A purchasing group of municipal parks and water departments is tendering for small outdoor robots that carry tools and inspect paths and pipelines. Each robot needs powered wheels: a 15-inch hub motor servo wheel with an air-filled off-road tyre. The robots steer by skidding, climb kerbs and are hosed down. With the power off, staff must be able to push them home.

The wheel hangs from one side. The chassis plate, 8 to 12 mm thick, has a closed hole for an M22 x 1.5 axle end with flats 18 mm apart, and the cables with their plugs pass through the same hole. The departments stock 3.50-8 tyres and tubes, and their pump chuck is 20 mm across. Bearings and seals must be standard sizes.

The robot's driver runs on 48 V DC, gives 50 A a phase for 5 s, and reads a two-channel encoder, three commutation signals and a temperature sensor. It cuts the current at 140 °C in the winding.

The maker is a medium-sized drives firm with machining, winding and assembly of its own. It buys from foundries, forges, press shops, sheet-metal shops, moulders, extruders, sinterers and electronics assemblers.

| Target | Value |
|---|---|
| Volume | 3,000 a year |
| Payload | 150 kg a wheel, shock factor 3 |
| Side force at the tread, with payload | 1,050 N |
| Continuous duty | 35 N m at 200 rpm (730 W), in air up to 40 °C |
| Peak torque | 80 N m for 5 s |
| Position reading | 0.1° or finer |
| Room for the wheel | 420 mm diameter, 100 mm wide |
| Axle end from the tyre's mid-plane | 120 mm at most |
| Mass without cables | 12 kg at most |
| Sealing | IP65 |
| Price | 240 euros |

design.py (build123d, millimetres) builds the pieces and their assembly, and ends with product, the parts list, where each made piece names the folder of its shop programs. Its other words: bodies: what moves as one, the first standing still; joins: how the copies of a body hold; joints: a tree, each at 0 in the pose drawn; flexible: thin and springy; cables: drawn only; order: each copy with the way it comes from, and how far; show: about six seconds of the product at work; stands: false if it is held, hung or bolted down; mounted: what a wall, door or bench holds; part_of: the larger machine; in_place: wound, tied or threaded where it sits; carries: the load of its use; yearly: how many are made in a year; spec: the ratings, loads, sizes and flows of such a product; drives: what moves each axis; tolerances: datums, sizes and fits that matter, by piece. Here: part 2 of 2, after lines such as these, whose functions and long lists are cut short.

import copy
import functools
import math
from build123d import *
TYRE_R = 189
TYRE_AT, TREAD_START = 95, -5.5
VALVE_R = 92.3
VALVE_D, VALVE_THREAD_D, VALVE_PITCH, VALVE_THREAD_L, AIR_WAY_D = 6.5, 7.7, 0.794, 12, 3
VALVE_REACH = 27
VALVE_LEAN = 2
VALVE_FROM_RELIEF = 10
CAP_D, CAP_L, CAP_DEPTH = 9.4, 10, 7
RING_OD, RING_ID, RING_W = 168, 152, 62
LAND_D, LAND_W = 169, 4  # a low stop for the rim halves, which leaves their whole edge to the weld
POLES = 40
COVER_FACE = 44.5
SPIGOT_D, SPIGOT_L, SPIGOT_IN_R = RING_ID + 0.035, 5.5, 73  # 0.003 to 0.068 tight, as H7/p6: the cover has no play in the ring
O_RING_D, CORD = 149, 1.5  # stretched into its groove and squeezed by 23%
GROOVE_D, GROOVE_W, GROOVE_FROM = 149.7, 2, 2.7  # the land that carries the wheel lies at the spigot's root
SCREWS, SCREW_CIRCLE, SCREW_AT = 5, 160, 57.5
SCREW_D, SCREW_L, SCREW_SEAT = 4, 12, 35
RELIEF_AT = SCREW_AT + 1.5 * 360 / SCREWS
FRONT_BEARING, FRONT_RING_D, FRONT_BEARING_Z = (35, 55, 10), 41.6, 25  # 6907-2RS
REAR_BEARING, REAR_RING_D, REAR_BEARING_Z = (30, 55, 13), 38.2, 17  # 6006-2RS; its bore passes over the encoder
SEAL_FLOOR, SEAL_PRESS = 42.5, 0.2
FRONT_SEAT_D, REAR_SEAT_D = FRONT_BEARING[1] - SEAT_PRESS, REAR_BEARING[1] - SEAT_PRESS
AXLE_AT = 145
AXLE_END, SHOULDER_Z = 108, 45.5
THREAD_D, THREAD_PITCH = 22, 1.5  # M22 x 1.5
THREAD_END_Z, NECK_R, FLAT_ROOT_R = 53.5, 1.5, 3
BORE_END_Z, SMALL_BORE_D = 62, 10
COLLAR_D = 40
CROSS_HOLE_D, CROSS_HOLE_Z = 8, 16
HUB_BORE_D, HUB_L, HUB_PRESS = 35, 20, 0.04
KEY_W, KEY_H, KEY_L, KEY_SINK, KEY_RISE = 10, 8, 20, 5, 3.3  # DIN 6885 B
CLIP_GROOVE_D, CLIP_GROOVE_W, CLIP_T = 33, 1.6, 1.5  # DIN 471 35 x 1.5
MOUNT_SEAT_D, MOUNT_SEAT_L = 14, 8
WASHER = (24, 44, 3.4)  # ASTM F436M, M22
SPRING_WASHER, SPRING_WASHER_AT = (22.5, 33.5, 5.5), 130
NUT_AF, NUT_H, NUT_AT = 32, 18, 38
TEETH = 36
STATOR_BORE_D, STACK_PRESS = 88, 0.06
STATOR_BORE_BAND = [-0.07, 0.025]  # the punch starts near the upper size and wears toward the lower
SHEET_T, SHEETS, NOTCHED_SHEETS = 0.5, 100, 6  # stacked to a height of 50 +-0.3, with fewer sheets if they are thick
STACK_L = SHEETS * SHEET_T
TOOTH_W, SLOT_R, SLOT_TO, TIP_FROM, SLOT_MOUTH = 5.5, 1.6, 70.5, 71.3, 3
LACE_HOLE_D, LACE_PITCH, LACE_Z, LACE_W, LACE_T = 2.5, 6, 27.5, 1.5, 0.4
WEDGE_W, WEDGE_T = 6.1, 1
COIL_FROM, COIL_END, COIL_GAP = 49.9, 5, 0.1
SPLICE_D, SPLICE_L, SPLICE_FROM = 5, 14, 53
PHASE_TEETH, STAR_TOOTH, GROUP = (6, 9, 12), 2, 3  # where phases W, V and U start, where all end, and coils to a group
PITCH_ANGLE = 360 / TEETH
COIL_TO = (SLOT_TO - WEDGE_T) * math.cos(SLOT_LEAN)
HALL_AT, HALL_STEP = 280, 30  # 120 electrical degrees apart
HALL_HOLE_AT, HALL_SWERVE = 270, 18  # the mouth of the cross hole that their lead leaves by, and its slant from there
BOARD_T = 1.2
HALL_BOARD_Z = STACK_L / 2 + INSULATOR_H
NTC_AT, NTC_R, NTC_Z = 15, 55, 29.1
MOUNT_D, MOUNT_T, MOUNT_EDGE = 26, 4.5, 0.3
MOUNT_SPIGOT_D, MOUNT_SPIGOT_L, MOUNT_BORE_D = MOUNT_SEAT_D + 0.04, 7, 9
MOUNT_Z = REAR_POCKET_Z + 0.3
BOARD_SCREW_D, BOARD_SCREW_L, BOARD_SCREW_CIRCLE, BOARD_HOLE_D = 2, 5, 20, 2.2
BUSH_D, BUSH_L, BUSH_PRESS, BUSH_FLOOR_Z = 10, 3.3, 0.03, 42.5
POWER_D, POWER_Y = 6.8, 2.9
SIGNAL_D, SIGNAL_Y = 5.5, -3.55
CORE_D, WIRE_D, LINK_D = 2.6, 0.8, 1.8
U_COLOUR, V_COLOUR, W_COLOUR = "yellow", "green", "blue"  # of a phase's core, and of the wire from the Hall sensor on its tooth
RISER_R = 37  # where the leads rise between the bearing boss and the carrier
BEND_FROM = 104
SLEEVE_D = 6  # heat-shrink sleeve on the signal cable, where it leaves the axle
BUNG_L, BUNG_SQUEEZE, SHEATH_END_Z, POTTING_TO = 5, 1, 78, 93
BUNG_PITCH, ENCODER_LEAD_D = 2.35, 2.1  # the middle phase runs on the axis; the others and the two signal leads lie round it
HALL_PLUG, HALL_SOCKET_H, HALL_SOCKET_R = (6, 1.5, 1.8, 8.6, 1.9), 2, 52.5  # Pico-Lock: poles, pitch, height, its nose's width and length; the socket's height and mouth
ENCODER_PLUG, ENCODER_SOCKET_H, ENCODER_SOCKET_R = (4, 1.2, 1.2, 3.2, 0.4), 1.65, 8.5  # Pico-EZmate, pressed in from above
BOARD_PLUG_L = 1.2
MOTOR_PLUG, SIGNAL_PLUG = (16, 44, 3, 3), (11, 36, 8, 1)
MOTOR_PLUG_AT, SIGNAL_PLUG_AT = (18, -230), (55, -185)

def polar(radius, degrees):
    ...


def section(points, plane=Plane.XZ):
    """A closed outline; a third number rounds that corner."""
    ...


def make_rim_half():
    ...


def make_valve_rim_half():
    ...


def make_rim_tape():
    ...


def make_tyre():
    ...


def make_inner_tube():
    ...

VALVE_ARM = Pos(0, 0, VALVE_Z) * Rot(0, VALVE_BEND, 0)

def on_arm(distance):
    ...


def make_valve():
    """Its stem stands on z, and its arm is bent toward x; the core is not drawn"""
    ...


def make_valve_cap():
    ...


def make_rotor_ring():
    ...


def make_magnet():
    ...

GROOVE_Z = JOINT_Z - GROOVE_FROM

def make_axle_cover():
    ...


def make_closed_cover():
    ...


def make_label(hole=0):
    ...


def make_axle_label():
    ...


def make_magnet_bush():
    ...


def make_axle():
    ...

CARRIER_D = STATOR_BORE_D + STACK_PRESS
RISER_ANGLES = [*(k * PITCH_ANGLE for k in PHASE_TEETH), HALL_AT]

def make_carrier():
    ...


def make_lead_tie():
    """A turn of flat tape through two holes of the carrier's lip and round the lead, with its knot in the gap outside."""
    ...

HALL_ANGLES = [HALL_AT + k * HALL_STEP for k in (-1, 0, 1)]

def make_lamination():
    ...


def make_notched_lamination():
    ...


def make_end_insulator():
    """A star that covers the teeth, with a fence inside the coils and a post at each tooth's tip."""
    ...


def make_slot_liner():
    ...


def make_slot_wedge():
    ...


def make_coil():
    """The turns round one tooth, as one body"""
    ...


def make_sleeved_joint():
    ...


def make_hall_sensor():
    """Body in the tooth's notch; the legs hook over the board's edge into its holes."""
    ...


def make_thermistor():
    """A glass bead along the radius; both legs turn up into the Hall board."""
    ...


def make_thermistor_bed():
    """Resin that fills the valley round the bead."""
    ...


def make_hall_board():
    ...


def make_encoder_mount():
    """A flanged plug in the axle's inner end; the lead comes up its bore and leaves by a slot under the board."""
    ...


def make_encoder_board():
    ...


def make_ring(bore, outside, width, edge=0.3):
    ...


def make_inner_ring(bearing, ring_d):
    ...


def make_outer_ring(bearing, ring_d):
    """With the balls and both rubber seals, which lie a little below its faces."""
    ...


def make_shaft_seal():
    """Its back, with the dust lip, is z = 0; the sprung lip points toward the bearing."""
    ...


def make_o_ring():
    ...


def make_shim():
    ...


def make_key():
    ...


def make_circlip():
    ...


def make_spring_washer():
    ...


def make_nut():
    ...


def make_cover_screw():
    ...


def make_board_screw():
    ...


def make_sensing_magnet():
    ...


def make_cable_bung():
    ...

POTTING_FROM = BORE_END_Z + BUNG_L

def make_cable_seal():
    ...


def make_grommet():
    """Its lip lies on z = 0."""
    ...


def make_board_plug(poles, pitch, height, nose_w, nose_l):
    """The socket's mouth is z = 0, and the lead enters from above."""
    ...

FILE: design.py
def make_plug(d, length, poles, contact, cable_d):
    """Moulded on its cable, which enters at z = 0: a tapered tail, a grip, and a nose with a sealing bead and a keyway."""
    tail, grip, nose = length * 0.3, length * 0.7, d / 2 - 1.5
    with BuildPart() as plug:
        revolve(section([(0, 0), (cable_d / 2 + 0.8, 0), (d / 2, tail, 3), (d / 2, grip, 0.8), (nose, grip), (nose, length, 0.5), (0, length)]), Axis.Z)
        with Locations((0, 0, grip + 3)):
            Torus(nose - 0.2, 0.6)
        with Locations((0, 0, length)):
            with PolarLocations(nose - contact / 2 - 1.2, poles, start_angle=180 / poles):
                Hole(contact / 2, length / 4)
            with Locations((nose, 0)):
                Box(1.4, 1.2, length / 6, align=(Align.CENTER, Align.CENTER, Align.MAX), mode=Mode.SUBTRACT)
    return plug.part


# ---------------------------------------------------------------- places

HUB = Pos(0, 0, TYRE_R) * Rot(90, 0, 0)
FLIP = Rot(180, 0, 0)
STATOR = HUB * Rot(0, 0, AXLE_AT)
FRONT = HUB * Rot(0, 0, SCREW_AT - 180 / SCREWS)
REAR = HUB * Rot(0, 0, RELIEF_AT) * FLIP
VALVE_SIDE = REAR * Rot(0, 0, VALVE_FROM_RELIEF)
VALVE = VALVE_SIDE * Pos(VALVE_R, 0) * Rot(0, 0, -90 - VALVE_LEAN)
SPLICE_Z = STACK_L / 2 + COIL_END + SPLICE_D / 2
HALL_FRAME = STATOR * Rot(0, 0, HALL_AT)
HALL_SOCKET_Z = HALL_BOARD_Z + BOARD_T + HALL_SOCKET_H / 2
NTC_FRAME = HALL_FRAME * Rot(0, 0, NTC_AT)
NTC_TOOTH = int((HALL_AT + NTC_AT) / PITCH_ANGLE)
ENCODER_FRAME = STATOR * FLIP * Pos(0, 0, MOUNT_Z)
ENCODER_SOCKET_Z = MOUNT_T + BOARD_T + ENCODER_SOCKET_H - ENCODER_PLUG[2] / 2


def tooth(k):
    return STATOR * Rot(0, 0, k * PITCH_ANGLE)


def screw_places(cover):
    return [cover * place * Pos(0, 0, SCREW_SEAT) for place in PolarLocations(SCREW_CIRCLE / 2, SCREWS, start_angle=180 / SCREWS)]


def via(point, way, frame=STATOR):
    """A point of a cable and its direction there, both given in that frame."""
    at = (frame * Pos(*point)).position
    ahead = ((frame * Pos(*way)).position - frame.position).normalized()
    return ["stator", [round(v, 2) for v in at], [round(v, 3) for v in ahead]]


OUT, IN, RADIAL, ROUND = (0, 0, 1), (0, 0, -1), (1, 0, 0), (0, 1, 0)
LEAD_BEND, WIRE_BEND, LEAD_SPREAD = 8.3, 2.6, 65  # the outer phases turn aside by so many degrees
ARCH_Z = SPLICE_Z + 0.2


def outer_cable(d, y, hang, plug_at, plug):
    """From the end of its sheath out of the axle, then down in front of the wheel to its plug."""
    floor = Location()
    return {"d": d, "finish": "black rubber", "through": [
        *(via((0, y, z), OUT) for z in (SHEATH_END_Z, POTTING_TO, BEND_FROM)), *(via(point, way, floor) for point, way in hang),
        via((plug_at[0], plug_at[1] + 8, plug[0] / 2), (0, -1, 0), floor), via((*plug_at, plug[0] / 2), (0, -1, 0), floor)]}


def phase_core(k, side, colour):
    """From the sheath through the bung, out of the cross hole, up to the carrier's lip, where it is laced, and over the insulator to its joint."""
    x, y, z = (1.4 * side, 0.8, CROSS_HOLE_Z + 0.4) if side else (0, -1.5, CROSS_HOLE_Z - 1.9)
    bend = LEAD_BEND if side else LEAD_BEND + 2.3
    way = Vector(*polar(1, 90 - LEAD_SPREAD * side))
    turned = Vector(x + side * LEAD_BEND * (1 - way.Y), COLLAR_D / 2 - 1.2 + LEAD_BEND * abs(way.X), z)
    foot = Vector(*polar(RISER_R, k * PITCH_ANGLE), z) - way * (ARCH_Z - LEAD_BEND - z)
    return {"d": CORE_D, "finish": f"{colour} plastic", "through": [
        *(via((BUNG_PITCH * side, BUNG_PITCH * abs(side), height), IN) for height in (SHEATH_END_Z, BORE_END_Z - 1)),
        via((x, y, z + bend), IN), via((x, y + bend, z), ROUND), via((x, COLLAR_D / 2 - 1.2, z), ROUND), *([via(turned, way)] if side else []), via(foot, way),
        via((RISER_R, 0, ARCH_Z - LEAD_BEND), OUT, tooth(k)), via((RISER_R + LEAD_BEND, 0, ARCH_Z), RADIAL, tooth(k)), via((SPLICE_FROM, 0, SPLICE_Z), RADIAL, tooth(k))]}


def lead(points, frame, across, colours, pitch, flat):
    """Wires in a round bundle, which lie side by side at its last few points: one for each pole of the plug, from pole 1 on."""
    poles, across = len(colours), Vector(across)
    radius = (WIRE_D + 0.05) / 2 / math.sin(math.pi / poles)
    seats = sorted((polar(radius, 360 * (k + 0.25) / poles) for k in range(poles)), reverse=True)
    wires = []
    for pole, (colour, (u, v)) in enumerate(zip(colours, seats)):
        shifts = [across * u + across.cross(Vector(way).normalized()) * v for _, way in points[:-flat]] + [across * ((poles - 1) / 2 - pole) * pitch] * flat
        wires.append({"d": WIRE_D, "finish": f"{colour} plastic", "through": [via(Vector(point) + shift, way, frame) for (point, way), shift in zip(points, shifts)]})
    return wires


def hall_lead():
    """Out of the cross hole, aside and up to the carrier's lip, where it is laced just before its plug."""
    low, bend, way = CROSS_HOLE_Z - 0.5, 2 * WIRE_BEND, Vector(*polar(1, HALL_SWERVE))
    in_axle = [*(((BUNG_PITCH, -BUNG_PITCH, z), IN) for z in (SHEATH_END_Z, BORE_END_Z - 1)), ((2.7, -2.3, low + bend - 1), IN), ((2.7 + bend, -1.3, low), RADIAL),
               ((COLLAR_D / 2, 0, low), RADIAL)]
    return lead([*([Vector(v).rotate(Axis.Z, HALL_HOLE_AT - HALL_AT) for v in point] for point in in_axle),
                 (Vector(RISER_R, 0, low) - way * LEAD_BEND, way), ((RISER_R, 0, ARCH_Z - LEAD_BEND), OUT), ((RISER_R + LEAD_BEND - 1, 0, HALL_SOCKET_Z - 0.2), (1, 0, 0.2)),
                 ((HALL_SOCKET_R - BOARD_PLUG_L, 0, HALL_SOCKET_Z), RADIAL)], HALL_FRAME, ROUND, ("white", U_COLOUR, "red", V_COLOUR, W_COLOUR, "black"), HALL_PLUG[1], flat=1)


def encoder_lead():
    """On through the axle and the mount, along the mount's slot, and round the board's edge to the socket on its open face."""
    low, edge = ENCODER_SOCKET_Z - 2 * WIRE_BEND, -ENCODER_SOCKET_R - BOARD_PLUG_L
    in_axle = [((BUNG_PITCH, y, -z - MOUNT_Z), OUT) for y, z in ((BUNG_PITCH, SHEATH_END_Z), (BUNG_PITCH, BORE_END_Z - 1), (2.6, FRONT_BEARING_Z), (2.6, HUB_L / 2))]
    return lead([*in_axle, ((0, 0, -MOUNT_SEAT_L - HUB_L / 2), OUT), ((0, 0, low - WIRE_BEND), OUT), ((0, -WIRE_BEND, low), (0, -1, 0)), ((0, edge, low), (0, -1, 0)),
                 ((0, edge - WIRE_BEND, low + WIRE_BEND), OUT), ((0, edge, ENCODER_SOCKET_Z), ROUND)],
                ENCODER_FRAME, (-1, 0, 0), ("red", "black", "brown", "orange"), ENCODER_PLUG[1], flat=5)


def coil_link(first, last, radius, side, short=0):
    """Winding wire that runs on over the coil ends from one tooth to another, and may stop short of it by so many teeth."""
    z, sense = side * (STACK_L / 2 + COIL_END + LINK_D / 2 + 0.1), math.copysign(1, last - first)
    teeth = [first + sense * k for k in range(abs(last - first))] + [last - sense * short]
    return {"d": LINK_D, "finish": "copper", "through": [via((radius, 0, z), (0, sense, 0), tooth(k)) for k in teeth]}


def coil_links():
    """Twelve coils in series for each phase, in four groups of three whose middle coil is wound the other way, and the phases' ends at the star point."""
    links = []
    for phase, start in enumerate(PHASE_TEETH):
        groups = range(start, start + TEETH, 3 * GROUP)
        links += [coil_link(k, k + 1, COIL_TO - 3, -1) for group in groups for k in range(group, group + GROUP - 1)]
        links += [coil_link(group + GROUP - 1, group + 3 * GROUP, COIL_FROM + 3 + 4 * phase, -1) for group in groups[:-1]]
    return links + [coil_link(STAR_TOOTH + step, STAR_TOOTH, SPLICE_FROM + SPLICE_L / 2, 1, short=0.25) for step in (-GROUP, GROUP)]


POWER_HANG = [((-1.5, -129, TYRE_R - 27), (0.1, -0.05, -1)), ((7, -136, TYRE_R - 92), (0.13, -0.05, -1)), ((15, -146, 42), (0.1, -0.2, -1))]
SIGNAL_HANG = [((6.5, -134.5, TYRE_R - 26), (0.25, -0.08, -1)), ((24.5, -140, TYRE_R - 87), (0.3, -0.05, -1)), ((46, -145, 35), (0.3, -0.12, -1))]


def on_floor(at, plug):
    return Pos(*at, plug[0] / 2) * Rot(90, 0, 0)


def valve_thread(male, start, end):
    return {"male": male, "d": VALVE_THREAD_D, "pitch": VALVE_PITCH, "from": start, "to": end}


def copies(piece, count):
    return [f"{piece}-{k + 1}" for k in range(count)]


def band(d, z, size):
    """The tolerance of a round face, on its diameter as drawn."""
    return {"at": [0, d / 2, z], "size": size}


def put(names, way, travel):
    return {"put": [names] if isinstance(names, str) else names, "from": way, "travel": travel}


if __name__ == "__main__":
    lamination, notched_lamination, insulator = make_lamination(), make_notched_lamination(), make_end_insulator()
    liner, wedge, coil, joint, hall_sensor = make_slot_liner(), make_slot_wedge(), make_coil(), make_sleeved_joint(), make_hall_sensor()
    magnet, o_ring, grommet, cover_screw, board_screw = make_magnet(), make_o_ring(), make_grommet(), make_cover_screw(), make_board_screw()
    lead_tie, washer = make_lead_tie(), make_ring(*WASHER)
    assembly = Compound(children=[
        STATOR * make_axle(),  # Axle-1
        STATOR * Pos(HUB_BORE_D / 2 - KEY_SINK, 0) * make_key(),  # Key-1
        STATOR * make_carrier(),  # Carrier-1
        STATOR * Pos(0, 0, -HUB_L / 2 - CLIP_T) * make_circlip(),  # Circlip-1
        *[STATOR * Pos(0, 0, k * SHEET_T - STACK_L / 2) * lamination for k in range(SHEETS - NOTCHED_SHEETS)],  # Lamination
        *[STATOR * Pos(0, 0, k * SHEET_T - STACK_L / 2) * notched_lamination for k in range(SHEETS - NOTCHED_SHEETS, SHEETS)],  # Notched lamination
        *[end * Pos(0, 0, STACK_L / 2) * insulator for end in (STATOR, STATOR * FLIP)],  # End insulator
        *[tooth(k + 0.5) * liner for k in range(TEETH)],  # Slot liner
        *[tooth(k) * coil for k in range(TEETH)],  # Coil
        *[tooth(k + 0.5) * Plane.YZ.offset(SLOT_TO - WEDGE_T).location * wedge for k in range(TEETH)],  # Slot wedge
        *[tooth(k) * Pos(SPLICE_FROM, 0, SPLICE_Z) * joint for k in (*PHASE_TEETH, STAR_TOOTH)],  # Sleeved joint
        NTC_FRAME * make_thermistor(),  # Thermistor-1
        NTC_FRAME * make_thermistor_bed(),  # Thermistor bed-1
        *[STATOR * Rot(0, 0, angle) * Pos(0, 0, LACE_Z) * lead_tie for angle in RISER_ANGLES],  # Lead tie
        HALL_FRAME * Pos(0, 0, HALL_BOARD_Z) * make_hall_board(),  # Hall board-1
        HALL_FRAME * Pos(HALL_SOCKET_R, 0, HALL_SOCKET_Z) * Rot(0, -90, 90) * make_board_plug(*HALL_PLUG),  # Hall plug-1
        *[STATOR * Rot(0, 0, angle) * hall_sensor for angle in HALL_ANGLES],  # Hall sensor
        STATOR * Pos(0, 0, FRONT_BEARING_Z) * make_inner_ring(FRONT_BEARING, FRONT_RING_D),  # Axle bearing inner ring-1
        STATOR * Pos(0, 0, -REAR_BEARING_Z) * make_shim(),  # Shim-1
        STATOR * FLIP * Pos(0, 0, REAR_BEARING_Z) * make_inner_ring(REAR_BEARING, REAR_RING_D),  # End bearing inner ring-1
        ENCODER_FRAME * make_encoder_mount(),  # Encoder mount-1
        ENCODER_FRAME * Pos(0, 0, MOUNT_T) * make_encoder_board(),  # Encoder board-1
        *[ENCODER_FRAME * place * Pos(0, 0, MOUNT_T + BOARD_T) * board_screw for place in PolarLocations(BOARD_SCREW_CIRCLE / 2, 2)],  # Board screw
        ENCODER_FRAME * Pos(0, -ENCODER_SOCKET_R, ENCODER_SOCKET_Z) * Rot(90, 0, 0) * make_board_plug(*ENCODER_PLUG),  # Encoder plug-1
        *[STATOR * Pos(0, side * COLLAR_D / 2, CROSS_HOLE_Z) * Rot(-90 * side, 0, 0) * grommet for side in (1, -1)],  # Lead grommet
        STATOR * Pos(0, 0, BORE_END_Z) * make_cable_bung(),  # Cable bung-1
        STATOR * Pos(0, 0, POTTING_FROM) * make_cable_seal(),  # Cable seal-1
        *[HUB * Pos(0, 0, SHOULDER_Z + k * WASHER[2]) * washer for k in range(2)],  # Washer
        HUB * Pos(0, 0, SHOULDER_Z + 2 * WASHER[2]) * Rot(0, 0, SPRING_WASHER_AT) * make_spring_washer(),  # Spring washer-1
        HUB * Pos(0, 0, SHOULDER_Z + 2 * WASHER[2] + SPRING_WASHER[2]) * Rot(0, 0, NUT_AT) * make_nut(),  # Axle nut-1
        on_floor(MOTOR_PLUG_AT, MOTOR_PLUG) * make_plug(*MOTOR_PLUG, POWER_D),  # Motor plug-1
        on_floor(SIGNAL_PLUG_AT, SIGNAL_PLUG) * make_plug(*SIGNAL_PLUG, SIGNAL_D),  # Signal plug-1
        HUB * Rot(0, 0, SCREW_AT) * make_rotor_ring(),  # Rotor ring-1
        HUB * make_rim_half(),  # Rim half-1
        VALVE_SIDE * make_valve_rim_half(),  # Valve rim half-1
        *[HUB * place * magnet for place in PolarLocations(0, POLES)],  # Magnet
        FRONT * make_axle_cover(),  # Axle cover-1
        FRONT * Pos(0, 0, SEAL_FLOOR) * FLIP * make_shaft_seal(),  # Shaft seal-1
        FRONT * Pos(0, 0, FRONT_BEARING_Z) * make_outer_ring(FRONT_BEARING, FRONT_RING_D),  # Axle bearing outer ring-1
        REAR * make_closed_cover(),  # Closed cover-1
        REAR * Pos(0, 0, REAR_BEARING_Z) * make_outer_ring(REAR_BEARING, REAR_RING_D),  # End bearing outer ring-1
        REAR * Pos(0, 0, BUSH_FLOOR_Z) * FLIP * make_magnet_bush(),  # Magnet bush-1
        REAR * Pos(0, 0, BUSH_FLOOR_Z - BUSH_L) * make_sensing_magnet(),  # Sensing magnet-1
        *[cover * Pos(0, 0, GROOVE_Z - GROOVE_W / 2) * o_ring for cover in (FRONT, REAR)],  # Cover seal
        *[place * cover_screw for place in screw_places(FRONT) + screw_places(REAR)],  # Cover screw
        FRONT * Pos(0, 0, COVER_FACE) * make_axle_label(),  # Axle label-1
        REAR * Pos(0, 0, COVER_FACE) * make_label(),  # Label-1
        HUB * make_rim_tape(),  # Rim tape-1
        VALVE_SIDE * make_inner_tube(),  # Inner tube-1
        VALVE * make_valve(),  # Valve-1
        VALVE * VALVE_ARM * Pos(0, 0, VALVE_REACH - CAP_DEPTH) * make_valve_cap(),  # Valve cap-1
        HUB * Rot(0, 0, TYRE_AT) * make_tyre(),  # Tyre-1
    ])

AXLE_SIDE, CLOSED_SIDE = [0, -1, 0], [0, 1, 0]
KEY_SIDE, PHASE_SIDE, HALL_SIDE = via((0, 0, 0), RADIAL)[2], via((0, 0, 0), ROUND)[2], via((0, 0, 0), polar(1, HALL_HOLE_AT))[2]
HALL_PLUG_SIDE = via((0, 0, 0), (-1, 0, 0), HALL_FRAME)[2]
CAP_SIDE = via((0, 0, 0), OUT, VALVE * VALVE_ARM)[2]
STACK = copies("Lamination", SHEETS - NOTCHED_SHEETS) + copies("Notched lamination", NOTCHED_SHEETS)
COILS, LINERS, WEDGES = copies("Coil", TEETH), copies("Slot liner", TEETH), copies("Slot wedge", TEETH)
MAGNETS, COVER_SCREWS, HALL_SENSORS = copies("Magnet", POLES), copies("Cover screw", 2 * SCREWS), copies("Hall sensor", 3)
LEAD_TIES = copies("Lead tie", len(RISER_ANGLES))
# C4 play: 0.023 at least, of which the tight seats in aluminium take 0.016
AXLE_BEARING, END_BEARING = "ball bearing 6907-2RS C4 35 x 55 x 10", "ball bearing 6006-2RS C4 30 x 55 x 13"
TUBE = "inner tube 3.50-8, butyl, with bent valve TR87"
SPIGOT_BANDS = [band(SPIGOT_D, z, "js6") for z in (GROOVE_Z + 1, GROOVE_Z - GROOVE_W - 0.2)]  # on both sides of the groove

product = {
    "name": "Servo hub-motor wheel, 15 inch, 48 V",
    "yearly": 3000,
    "pieces": {
        "Axle": {"folder": "axle", "material": "alloy steel 42CrMo4", "finish": "blackened steel",
                 "threads": [{"male": True, "d": THREAD_D, "pitch": THREAD_PITCH, "from": [0, 0, AXLE_END], "to": [0, 0, THREAD_END_Z]}]},
        "Carrier": {"folder": "carrier", "material": "aluminium A380", "finish": "aluminium"},
        "Lamination": {"folder": "lamination", "material": "electrical steel M400-50A", "finish": "steel"},
        "Notched lamination": {"folder": "notched_lamination", "material": "electrical steel M400-50A", "finish": "steel"},
        "End insulator": {"folder": "end_insulator", "material": "PA6-GF30", "finish": "white plastic"},
        "Slot liner": {"folder": "slot_liner", "material": "PET", "finish": "white plastic"},
        "Slot wedge": {"folder": "slot_wedge", "material": "PET", "finish": "#d9cfa8 plastic"},
        "Hall board": {"folder": "hall_board", "material": "FR4", "finish": "green plastic"},
        "Encoder mount": {"folder": "encoder_mount", "material": "aluminium 6061-T6", "finish": "aluminium"},
        "Encoder board": {"folder": "encoder_board", "material": "FR4", "finish": "green plastic"},
        "Rotor ring": {"folder": "rotor_ring", "material": "mild steel S235", "finish": "black paint"},
        "Rim half": {"folder": "rim_half", "material": "structural steel S355", "finish": "black paint"},
        "Valve rim half": {"folder": "valve_rim_half", "material": "structural steel S355", "finish": "black paint"},
        "Axle cover": {"folder": "axle_cover", "material": "aluminium A380", "finish": "black paint"},
        "Closed cover": {"folder": "closed_cover", "material": "aluminium A380", "finish": "black paint"},
        "Magnet bush": {"folder": "magnet_bush", "material": "brass C360", "finish": "brass"},
        "Axle label": {"folder": "axle_label", "material": "PET", "finish": "#b4b2ae plastic"},
        "Label": {"folder": "label", "material": "PET", "finish": "#b4b2ae plastic"},
        "Coil": {"bought": "enamelled copper winding wire 10 x 0.55, class H, 10 turns", "material": "copper", "finish": "copper", "grams": 27},
        "Thermistor": {"bought": "glass NTC thermistor MF58, 10k, B 3950, 250 C", "material": "glass", "finish": "#c8642a plastic", "grams": 0.1},
        "Thermistor bed": {"bought": "heat-conducting epoxy resin, class F", "material": "resin", "finish": "grey plastic", "grams": 0.1},
        "Lead tie": {"bought": "braided polyester lacing tape 1.5 x 0.4, class F", "material": "fabric", "finish": "white plastic", "grams": 0.02},
        "Sleeved joint": {"bought": "solder splice 2.5 mm2 in a glass-braid sleeve", "material": "copper", "finish": "white plastic", "grams": 1},
        "Hall sensor": {"bought": "bipolar Hall switch SS41F, TO-92S, 5 V", "finish": "black plastic", "grams": 0.1},
        "Magnet": {"bought": "NdFeB magnet N38SH 50 x 11 x 3, nickel-plated", "material": "neodymium", "finish": "nickel", "grams": 12},
        "Sensing magnet": {"bought": "MAGNET 6x2.5", "finish": "nickel"},  # grade N35SH, magnetised across its diameter
        "Axle bearing inner ring": {"bought": AXLE_BEARING, "material": "bearing steel 100Cr6", "finish": "steel", "grams": 30},
        "Axle bearing outer ring": {"bought": AXLE_BEARING, "material": "bearing steel 100Cr6", "finish": "steel", "grams": 45},
        "End bearing inner ring": {"bought": END_BEARING, "material": "bearing steel 100Cr6", "finish": "steel", "grams": 38},
        "End bearing outer ring": {"bought": END_BEARING, "material": "bearing steel 100Cr6", "finish": "steel", "grams": 78},
        "Shaft seal": {"bought": "radial shaft seal DIN 3760 AS 35 x 50 x 7", "material": "rubber NBR", "finish": "black rubber", "grams": 11},
        "Cover seal": {"bought": f"O-ring {O_RING_D} x {CORD}, NBR 70", "material": "rubber NBR", "finish": "black rubber", "grams": 1},
        "Cable bung": {"bought": "multi-hole cable seal insert 14 x 5, five holes", "material": "silicone", "finish": "black rubber", "grams": 0.6},
        "Cable seal": {"bought": "thin-flowing epoxy potting resin", "material": "resin", "finish": "black plastic", "grams": 3},
        "Shim": {"bought": "shim ring DIN 988 30 x 42 x 0.5", "material": "spring steel", "finish": "steel", "grams": 2.6},
        "Key": {"bought": "parallel key DIN 6885 B 10 x 8 x 20", "material": "steel C45", "finish": "steel", "grams": 12.5},
        "Circlip": {"bought": "circlip DIN 471 35 x 1.5", "material": "spring steel", "finish": "blackened steel", "grams": 4, "flexible": True},
        "Washer": {"bought": "hardened washer ASTM F436M 24 x 44 x 3.4, 38 to 45 HRC", "material": "steel C45", "finish": "zinc steel", "grams": 28},
        "Spring washer": {"bought": "split spring washer GB 93 22", "material": "spring steel", "finish": "zinc steel", "grams": 20},
        "Axle nut": {"bought": "hexagon nut DIN 934 M22 x 1.5, class 8", "material": "steel C45", "finish": "zinc steel", "grams": 70,
                     "threads": [{"male": False, "d": THREAD_D, "pitch": THREAD_PITCH, "from": [0, 0, 0], "to": [0, 0, NUT_H]}]},
        # Both kinds of screw go in with medium threadlocker
        "Cover screw": {"bought": f"ISO4762 M{SCREW_D}x{SCREW_L}", "material": "stainless steel 304", "finish": "stainless steel"},
        "Board screw": {"bought": f"ISO7045 M{BOARD_SCREW_D}x{BOARD_SCREW_L}", "material": "stainless steel 304", "finish": "stainless steel"},
        "Lead grommet": {"bought": "cable grommet 7 x 8 x 14", "material": "silicone", "finish": "black rubber", "grams": 0.2},
        "Hall plug": {"bought": "latching plug Molex Pico-Lock 504051-0601, 6 poles", "finish": "black plastic", "grams": 0.1},
        "Encoder plug": {"bought": "keyed plug Molex Pico-EZmate 78172-0004, 4 poles", "finish": "black plastic", "grams": 0.1},
        "Motor plug": {"bought": "keyed round motor plug, moulded on, IP67, 3 poles, 30 A rated, 60 A peak", "finish": "black plastic", "grams": 14},
        "Signal plug": {"bought": "keyed round signal plug, moulded on, IP67, 8 poles", "finish": "black plastic", "grams": 5},
        "Rim tape": {"bought": "self-adhesive rim tape 10 x 0.8", "material": "rubber EPDM", "finish": "black rubber", "grams": 5},
        "Tyre": {"bought": "pneumatic off-road tyre 3.50-8", "material": "rubber NR", "finish": "black rubber", "grams": 1450},
        "Inner tube": {"bought": TUBE, "material": "rubber", "finish": "black rubber", "grams": 260},
        "Valve": {"bought": TUBE, "material": "brass C260", "finish": "brass", "grams": 11, "threads": [valve_thread(True, on_arm(VALVE_REACH), on_arm(VALVE_REACH - VALVE_THREAD_L))]},
        "Valve cap": {"bought": "valve cap 8V1", "material": "PP", "finish": "black plastic", "grams": 0.4, "threads": [valve_thread(False, [0, 0, 0], [0, 0, CAP_DEPTH])]},
    },
    "bodies": {
        "stator": ["Axle-1"],
        "wheel": ["Rotor ring-1", "Rim half-1", "Valve rim half-1", *MAGNETS, "Axle cover-1", "Closed cover-1", *COVER_SCREWS, *copies("Cover seal", 2),
                  "Shaft seal-1", "Axle bearing outer ring-1", "End bearing outer ring-1", "Magnet bush-1", "Sensing magnet-1",
                  "Axle label-1", "Label-1", "Rim tape-1", "Inner tube-1", "Valve-1", "Valve cap-1", "Tyre-1"],
    },
    "joins": [
        ["Carrier-1", "Axle-1", "press"], ["Encoder mount-1", "Axle-1", "press"], ["Cable bung-1", "Axle-1", "press"], ["Cable seal-1", "Axle-1", "glue"],
        *[[tie, "Carrier-1", "tie"] for tie in LEAD_TIES],
        *[[grommet, "Axle-1", "press"] for grommet in copies("Lead grommet", 2)],
        *[[sheet, "Carrier-1", "press"] for sheet in STACK],
        *[[coil, insulator, "tie"] for coil in COILS for insulator in copies("End insulator", 2)],
        *[[part, coil, "glue"] for parts in (LINERS, WEDGES) for part, coil in zip(parts, COILS)],
        *[[f"Sleeved joint-{n + 1}", COILS[k], "solder"] for n, k in enumerate((*PHASE_TEETH, STAR_TOOTH))],
        ["Hall board-1", "End insulator-1", "glue"], *[[sensor, "Hall board-1", "solder"] for sensor in HALL_SENSORS],
        *[[sensor, STACK[-1], "glue"] for sensor in HALL_SENSORS],
        *[["Thermistor bed-1", part, "glue"] for part in ("Thermistor-1", *COILS[NTC_TOOTH:NTC_TOOTH + 2])], ["Thermistor-1", "Hall board-1", "solder"],
        # One MAG bead all round fills the groove between the rim halves flush, and fuses their whole edges to the ring: throat 2.5; the bead is not drawn
        ["Rim half-1", "Rotor ring-1", "weld"], ["Valve rim half-1", "Rotor ring-1", "weld"],
        *[[magnet, "Rotor ring-1", "glue"] for magnet in MAGNETS],
        ["Axle cover-1", "Rotor ring-1", "press"], ["Closed cover-1", "Rotor ring-1", "press"],
        # Both outer rings are pressed in with retaining compound
        ["Axle bearing outer ring-1", "Axle cover-1", "press"], ["Shaft seal-1", "Axle cover-1", "press"], ["End bearing outer ring-1", "Closed cover-1", "press"],
        ["Magnet bush-1", "Closed cover-1", "press"], ["Sensing magnet-1", "Magnet bush-1", "glue"],
        ["Axle label-1", "Axle cover-1", "glue"], ["Label-1", "Closed cover-1", "glue"], ["Rim tape-1", "Rim half-1", "glue"],
    ],
    # The press fits are held closer than the general tolerances, so that every one is tight
    "tolerances": {
        "Rotor ring": {"features": [band(RING_ID, 0, "JS7")]},
        "Axle cover": {"features": [*SPIGOT_BANDS, band(FRONT_SEAT_D, FRONT_BEARING_Z + FRONT_BEARING[2] / 2, "JS6")]},
        "Closed cover": {"features": [*SPIGOT_BANDS, band(REAR_SEAT_D, REAR_BEARING_Z + REAR_BEARING[2] / 2, "JS6"), band(BUSH_D, BUSH_FLOOR_Z - BUSH_L / 2, "JS7")]},
        "Magnet bush": {"features": [band(BUSH_D + BUSH_PRESS, BUSH_L / 2, "js7")]},
        "Encoder mount": {"features": [band(MOUNT_SPIGOT_D, -MOUNT_SPIGOT_L / 2, "js7")]},
        "Carrier": {"features": [band(CARRIER_D, 0, "js6")]},
        **{sheet: {"features": [band(STATOR_BORE_D, SHEET_T / 2, STATOR_BORE_BAND)]} for sheet in ("Lamination", "Notched lamination")},
    },
    "joints": [{"name": "wheel", "type": "hinge", "on": "stator", "moves": "wheel", "at": [0, 0, TYRE_R], "axis": [0, 1, 0]}],
    "drives": [{"joint": "wheel", "by": ["Coil-1", "Rotor ring-1"], "rated": 35, "peak": 80, "speed": 1200, "brake": False}],

    # Rails, all from the vehicle's servo driver, which also holds the fuse, the contactor and the stop circuit;
    # it allows the peak current for 5 s, and cuts the current at 140 C on the thermistor in the winding:
    #   48 V, three phases, 18 A rated and 50 A peak: motor plug, 3 x 2.5 mm2 cable, sleeved joints 1 to 3, twelve coils a phase, star point in joint 4
    #     U goes to joint 3, V to joint 2 and W to joint 1; phases and Hall lines both run U, V, W as the wheel turns counter-clockwise, seen from the axle's end
    #   5 V, 40 mA: signal plug, screened 8-core cable, which parts in the axle into
    #     the Hall lead (5 V, ground, U, V, W, thermistor), plugged into J1 of the Hall board, and
    #     the encoder lead (5 V, ground, A, B; 1024 lines), plugged into J1 of the encoder board
    "cables": [
        outer_cable(POWER_D, POWER_Y, POWER_HANG, MOTOR_PLUG_AT, MOTOR_PLUG), outer_cable(SIGNAL_D, SIGNAL_Y, SIGNAL_HANG, SIGNAL_PLUG_AT, SIGNAL_PLUG),
        {"d": SLEEVE_D, "finish": "black rubber", "through": [via((0, SIGNAL_Y, BEND_FROM), OUT), via(*SIGNAL_HANG[0], Location())]},
        *[phase_core(*core) for core in zip(PHASE_TEETH, (1, 0, -1), (W_COLOUR, V_COLOUR, U_COLOUR))], *hall_lead(), *encoder_lead(), *coil_links(),
    ],
    "order": [
        {"group": "wound stator", "steps": [
            {"put": ["Carrier-1"]}, *[put(sheet, AXLE_SIDE, STACK_L + 5) for sheet in STACK],
            put("End insulator-1", AXLE_SIDE, 20), put("End insulator-2", CLOSED_SIDE, 20), put(LINERS, AXLE_SIDE, 60),
            *[{"put": [coil], "in_place": "wound"} for coil in COILS], put(WEDGES, AXLE_SIDE, 60), put(copies("Sleeved joint", 4), AXLE_SIDE, 20),
            put("Thermistor-1", AXLE_SIDE, 20), {"put": ["Thermistor bed-1"], "in_place": "poured"}, put("Hall board-1", AXLE_SIDE, 20), put(HALL_SENSORS, AXLE_SIDE, 20)]},
        {"group": "axle cover", "steps": [
            {"put": ["Axle cover-1"]}, put("Shaft seal-1", CLOSED_SIDE, 30),
            put(["Axle bearing outer ring-1", "Axle bearing inner ring-1"], CLOSED_SIDE, 20), put("Cover seal-1", CLOSED_SIDE, 20)]},
        {"group": "rotor", "steps": [
            {"put": ["Rotor ring-1"]}, put("Rim half-1", AXLE_SIDE, 40), put("Valve rim half-1", CLOSED_SIDE, 40), put(MAGNETS, AXLE_SIDE, 60),
            put("@axle cover", AXLE_SIDE, 20), put(COVER_SCREWS[:SCREWS], AXLE_SIDE, 25)]},
        {"group": "closed cover", "steps": [
            {"put": ["Closed cover-1"]}, put("Magnet bush-1", AXLE_SIDE, 30), put("Sensing magnet-1", AXLE_SIDE, 30),
            put(["End bearing outer ring-1", "End bearing inner ring-1"], AXLE_SIDE, 20), put("Cover seal-2", AXLE_SIDE, 20)]},
        {"put": ["Axle-1"]}, put("Key-1", KEY_SIDE, 15), put("Lead grommet-1", PHASE_SIDE, 18), put("Lead grommet-2", HALL_SIDE, 18),
        put("@wound stator", CLOSED_SIDE, 75), put("Circlip-1", CLOSED_SIDE, 30), put("Encoder mount-1", CLOSED_SIDE, 15),
        # The leads are threaded in from the axle's end, with the bung on them; their slack is drawn back below the lacing, away from the cover
        put("Cable bung-1", AXLE_SIDE, 50), put("Hall plug-1", HALL_PLUG_SIDE, 3), *[{"put": [tie], "in_place": "tied"} for tie in LEAD_TIES],
        put("Encoder board-1", CLOSED_SIDE, 15), put(copies("Board screw", 2), CLOSED_SIDE, 15), put("Encoder plug-1", CLOSED_SIDE, 15),
        # With the axle upright, the resin is filled in by a needle from the bung upward
        {"put": ["Cable seal-1"], "in_place": "poured"},
        # A guided press holds the stator by its inner journal and the rotor by its rim. A slit sleeve over the thread carries the outer journal on,
        # so that bearing and seal ride on it before the magnets reach the teeth
        put("@rotor", AXLE_SIDE, 145), put("Shim-1", CLOSED_SIDE, 25),
        # The closed cover goes on and off cold, with its bearing, over the encoder; its edge stands out for a puller
        put("@closed cover", CLOSED_SIDE, 30), put(COVER_SCREWS[SCREWS:], CLOSED_SIDE, 25),
        {"put": ["Rim tape-1"], "in_place": "wound"},
        # One bead is levered over the flange by way of the well, the tube is tucked in with its valve through the rim, and the other bead follows
        {"put": ["Inner tube-1", "Valve-1"], "in_place": "threaded"}, put("Tyre-1", AXLE_SIDE, 95), put("Valve cap-1", CAP_SIDE, 8),
        put("Axle label-1", AXLE_SIDE, 70), put("Label-1", CLOSED_SIDE, 10),
        # On the vehicle, the chassis plate fits the flats and is clamped between the two hardened washers; 300 N m on the nut, about 72 kN,
        # keeps the shoulder shut, and is given again after the first hour's driving
        put("Washer-1", AXLE_SIDE, 70), put("Washer-2", AXLE_SIDE, 70), put("Spring washer-1", AXLE_SIDE, 65), put("Axle nut-1", AXLE_SIDE, 60),
        put(["Motor plug-1", "Signal plug-1"], AXLE_SIDE, 20),
    ],
    "show": [{"move": {"wheel": 360}, "seconds": 2}, {"move": {"wheel": 432}, "seconds": 0.8}, {"move": {"wheel": -288}, "seconds": 2.2}, {"move": {"wheel": 0}, "seconds": 1.5}],
    "stands": False,
    "mounted": ["Axle-1"],
    "part_of": "mobile robot",
    "carries": [{"on": ["Tyre-1"], "newtons": 1500, "way": [0, 0, 1]}],
    "spec": {"size": [2 * TYRE_R, None, 2 * TYRE_R], "grams": 10800, "volts": 48, "watts": 730, "ip": 65, "mates": [["Axle-1", "M22x1.5"]],
             "loads": [{"joint": "wheel", "newton_metres": 80}, {"on": "Rotor ring-1", "newtons": 4400, "way": [0, 0, 1], "at": [0, 0, TYRE_R - LAND_D / 2]},
                       {"on": "Tyre-1", "newtons": 1050, "way": [0, 1, 0], "at": [0, 0, 0]}]},
}
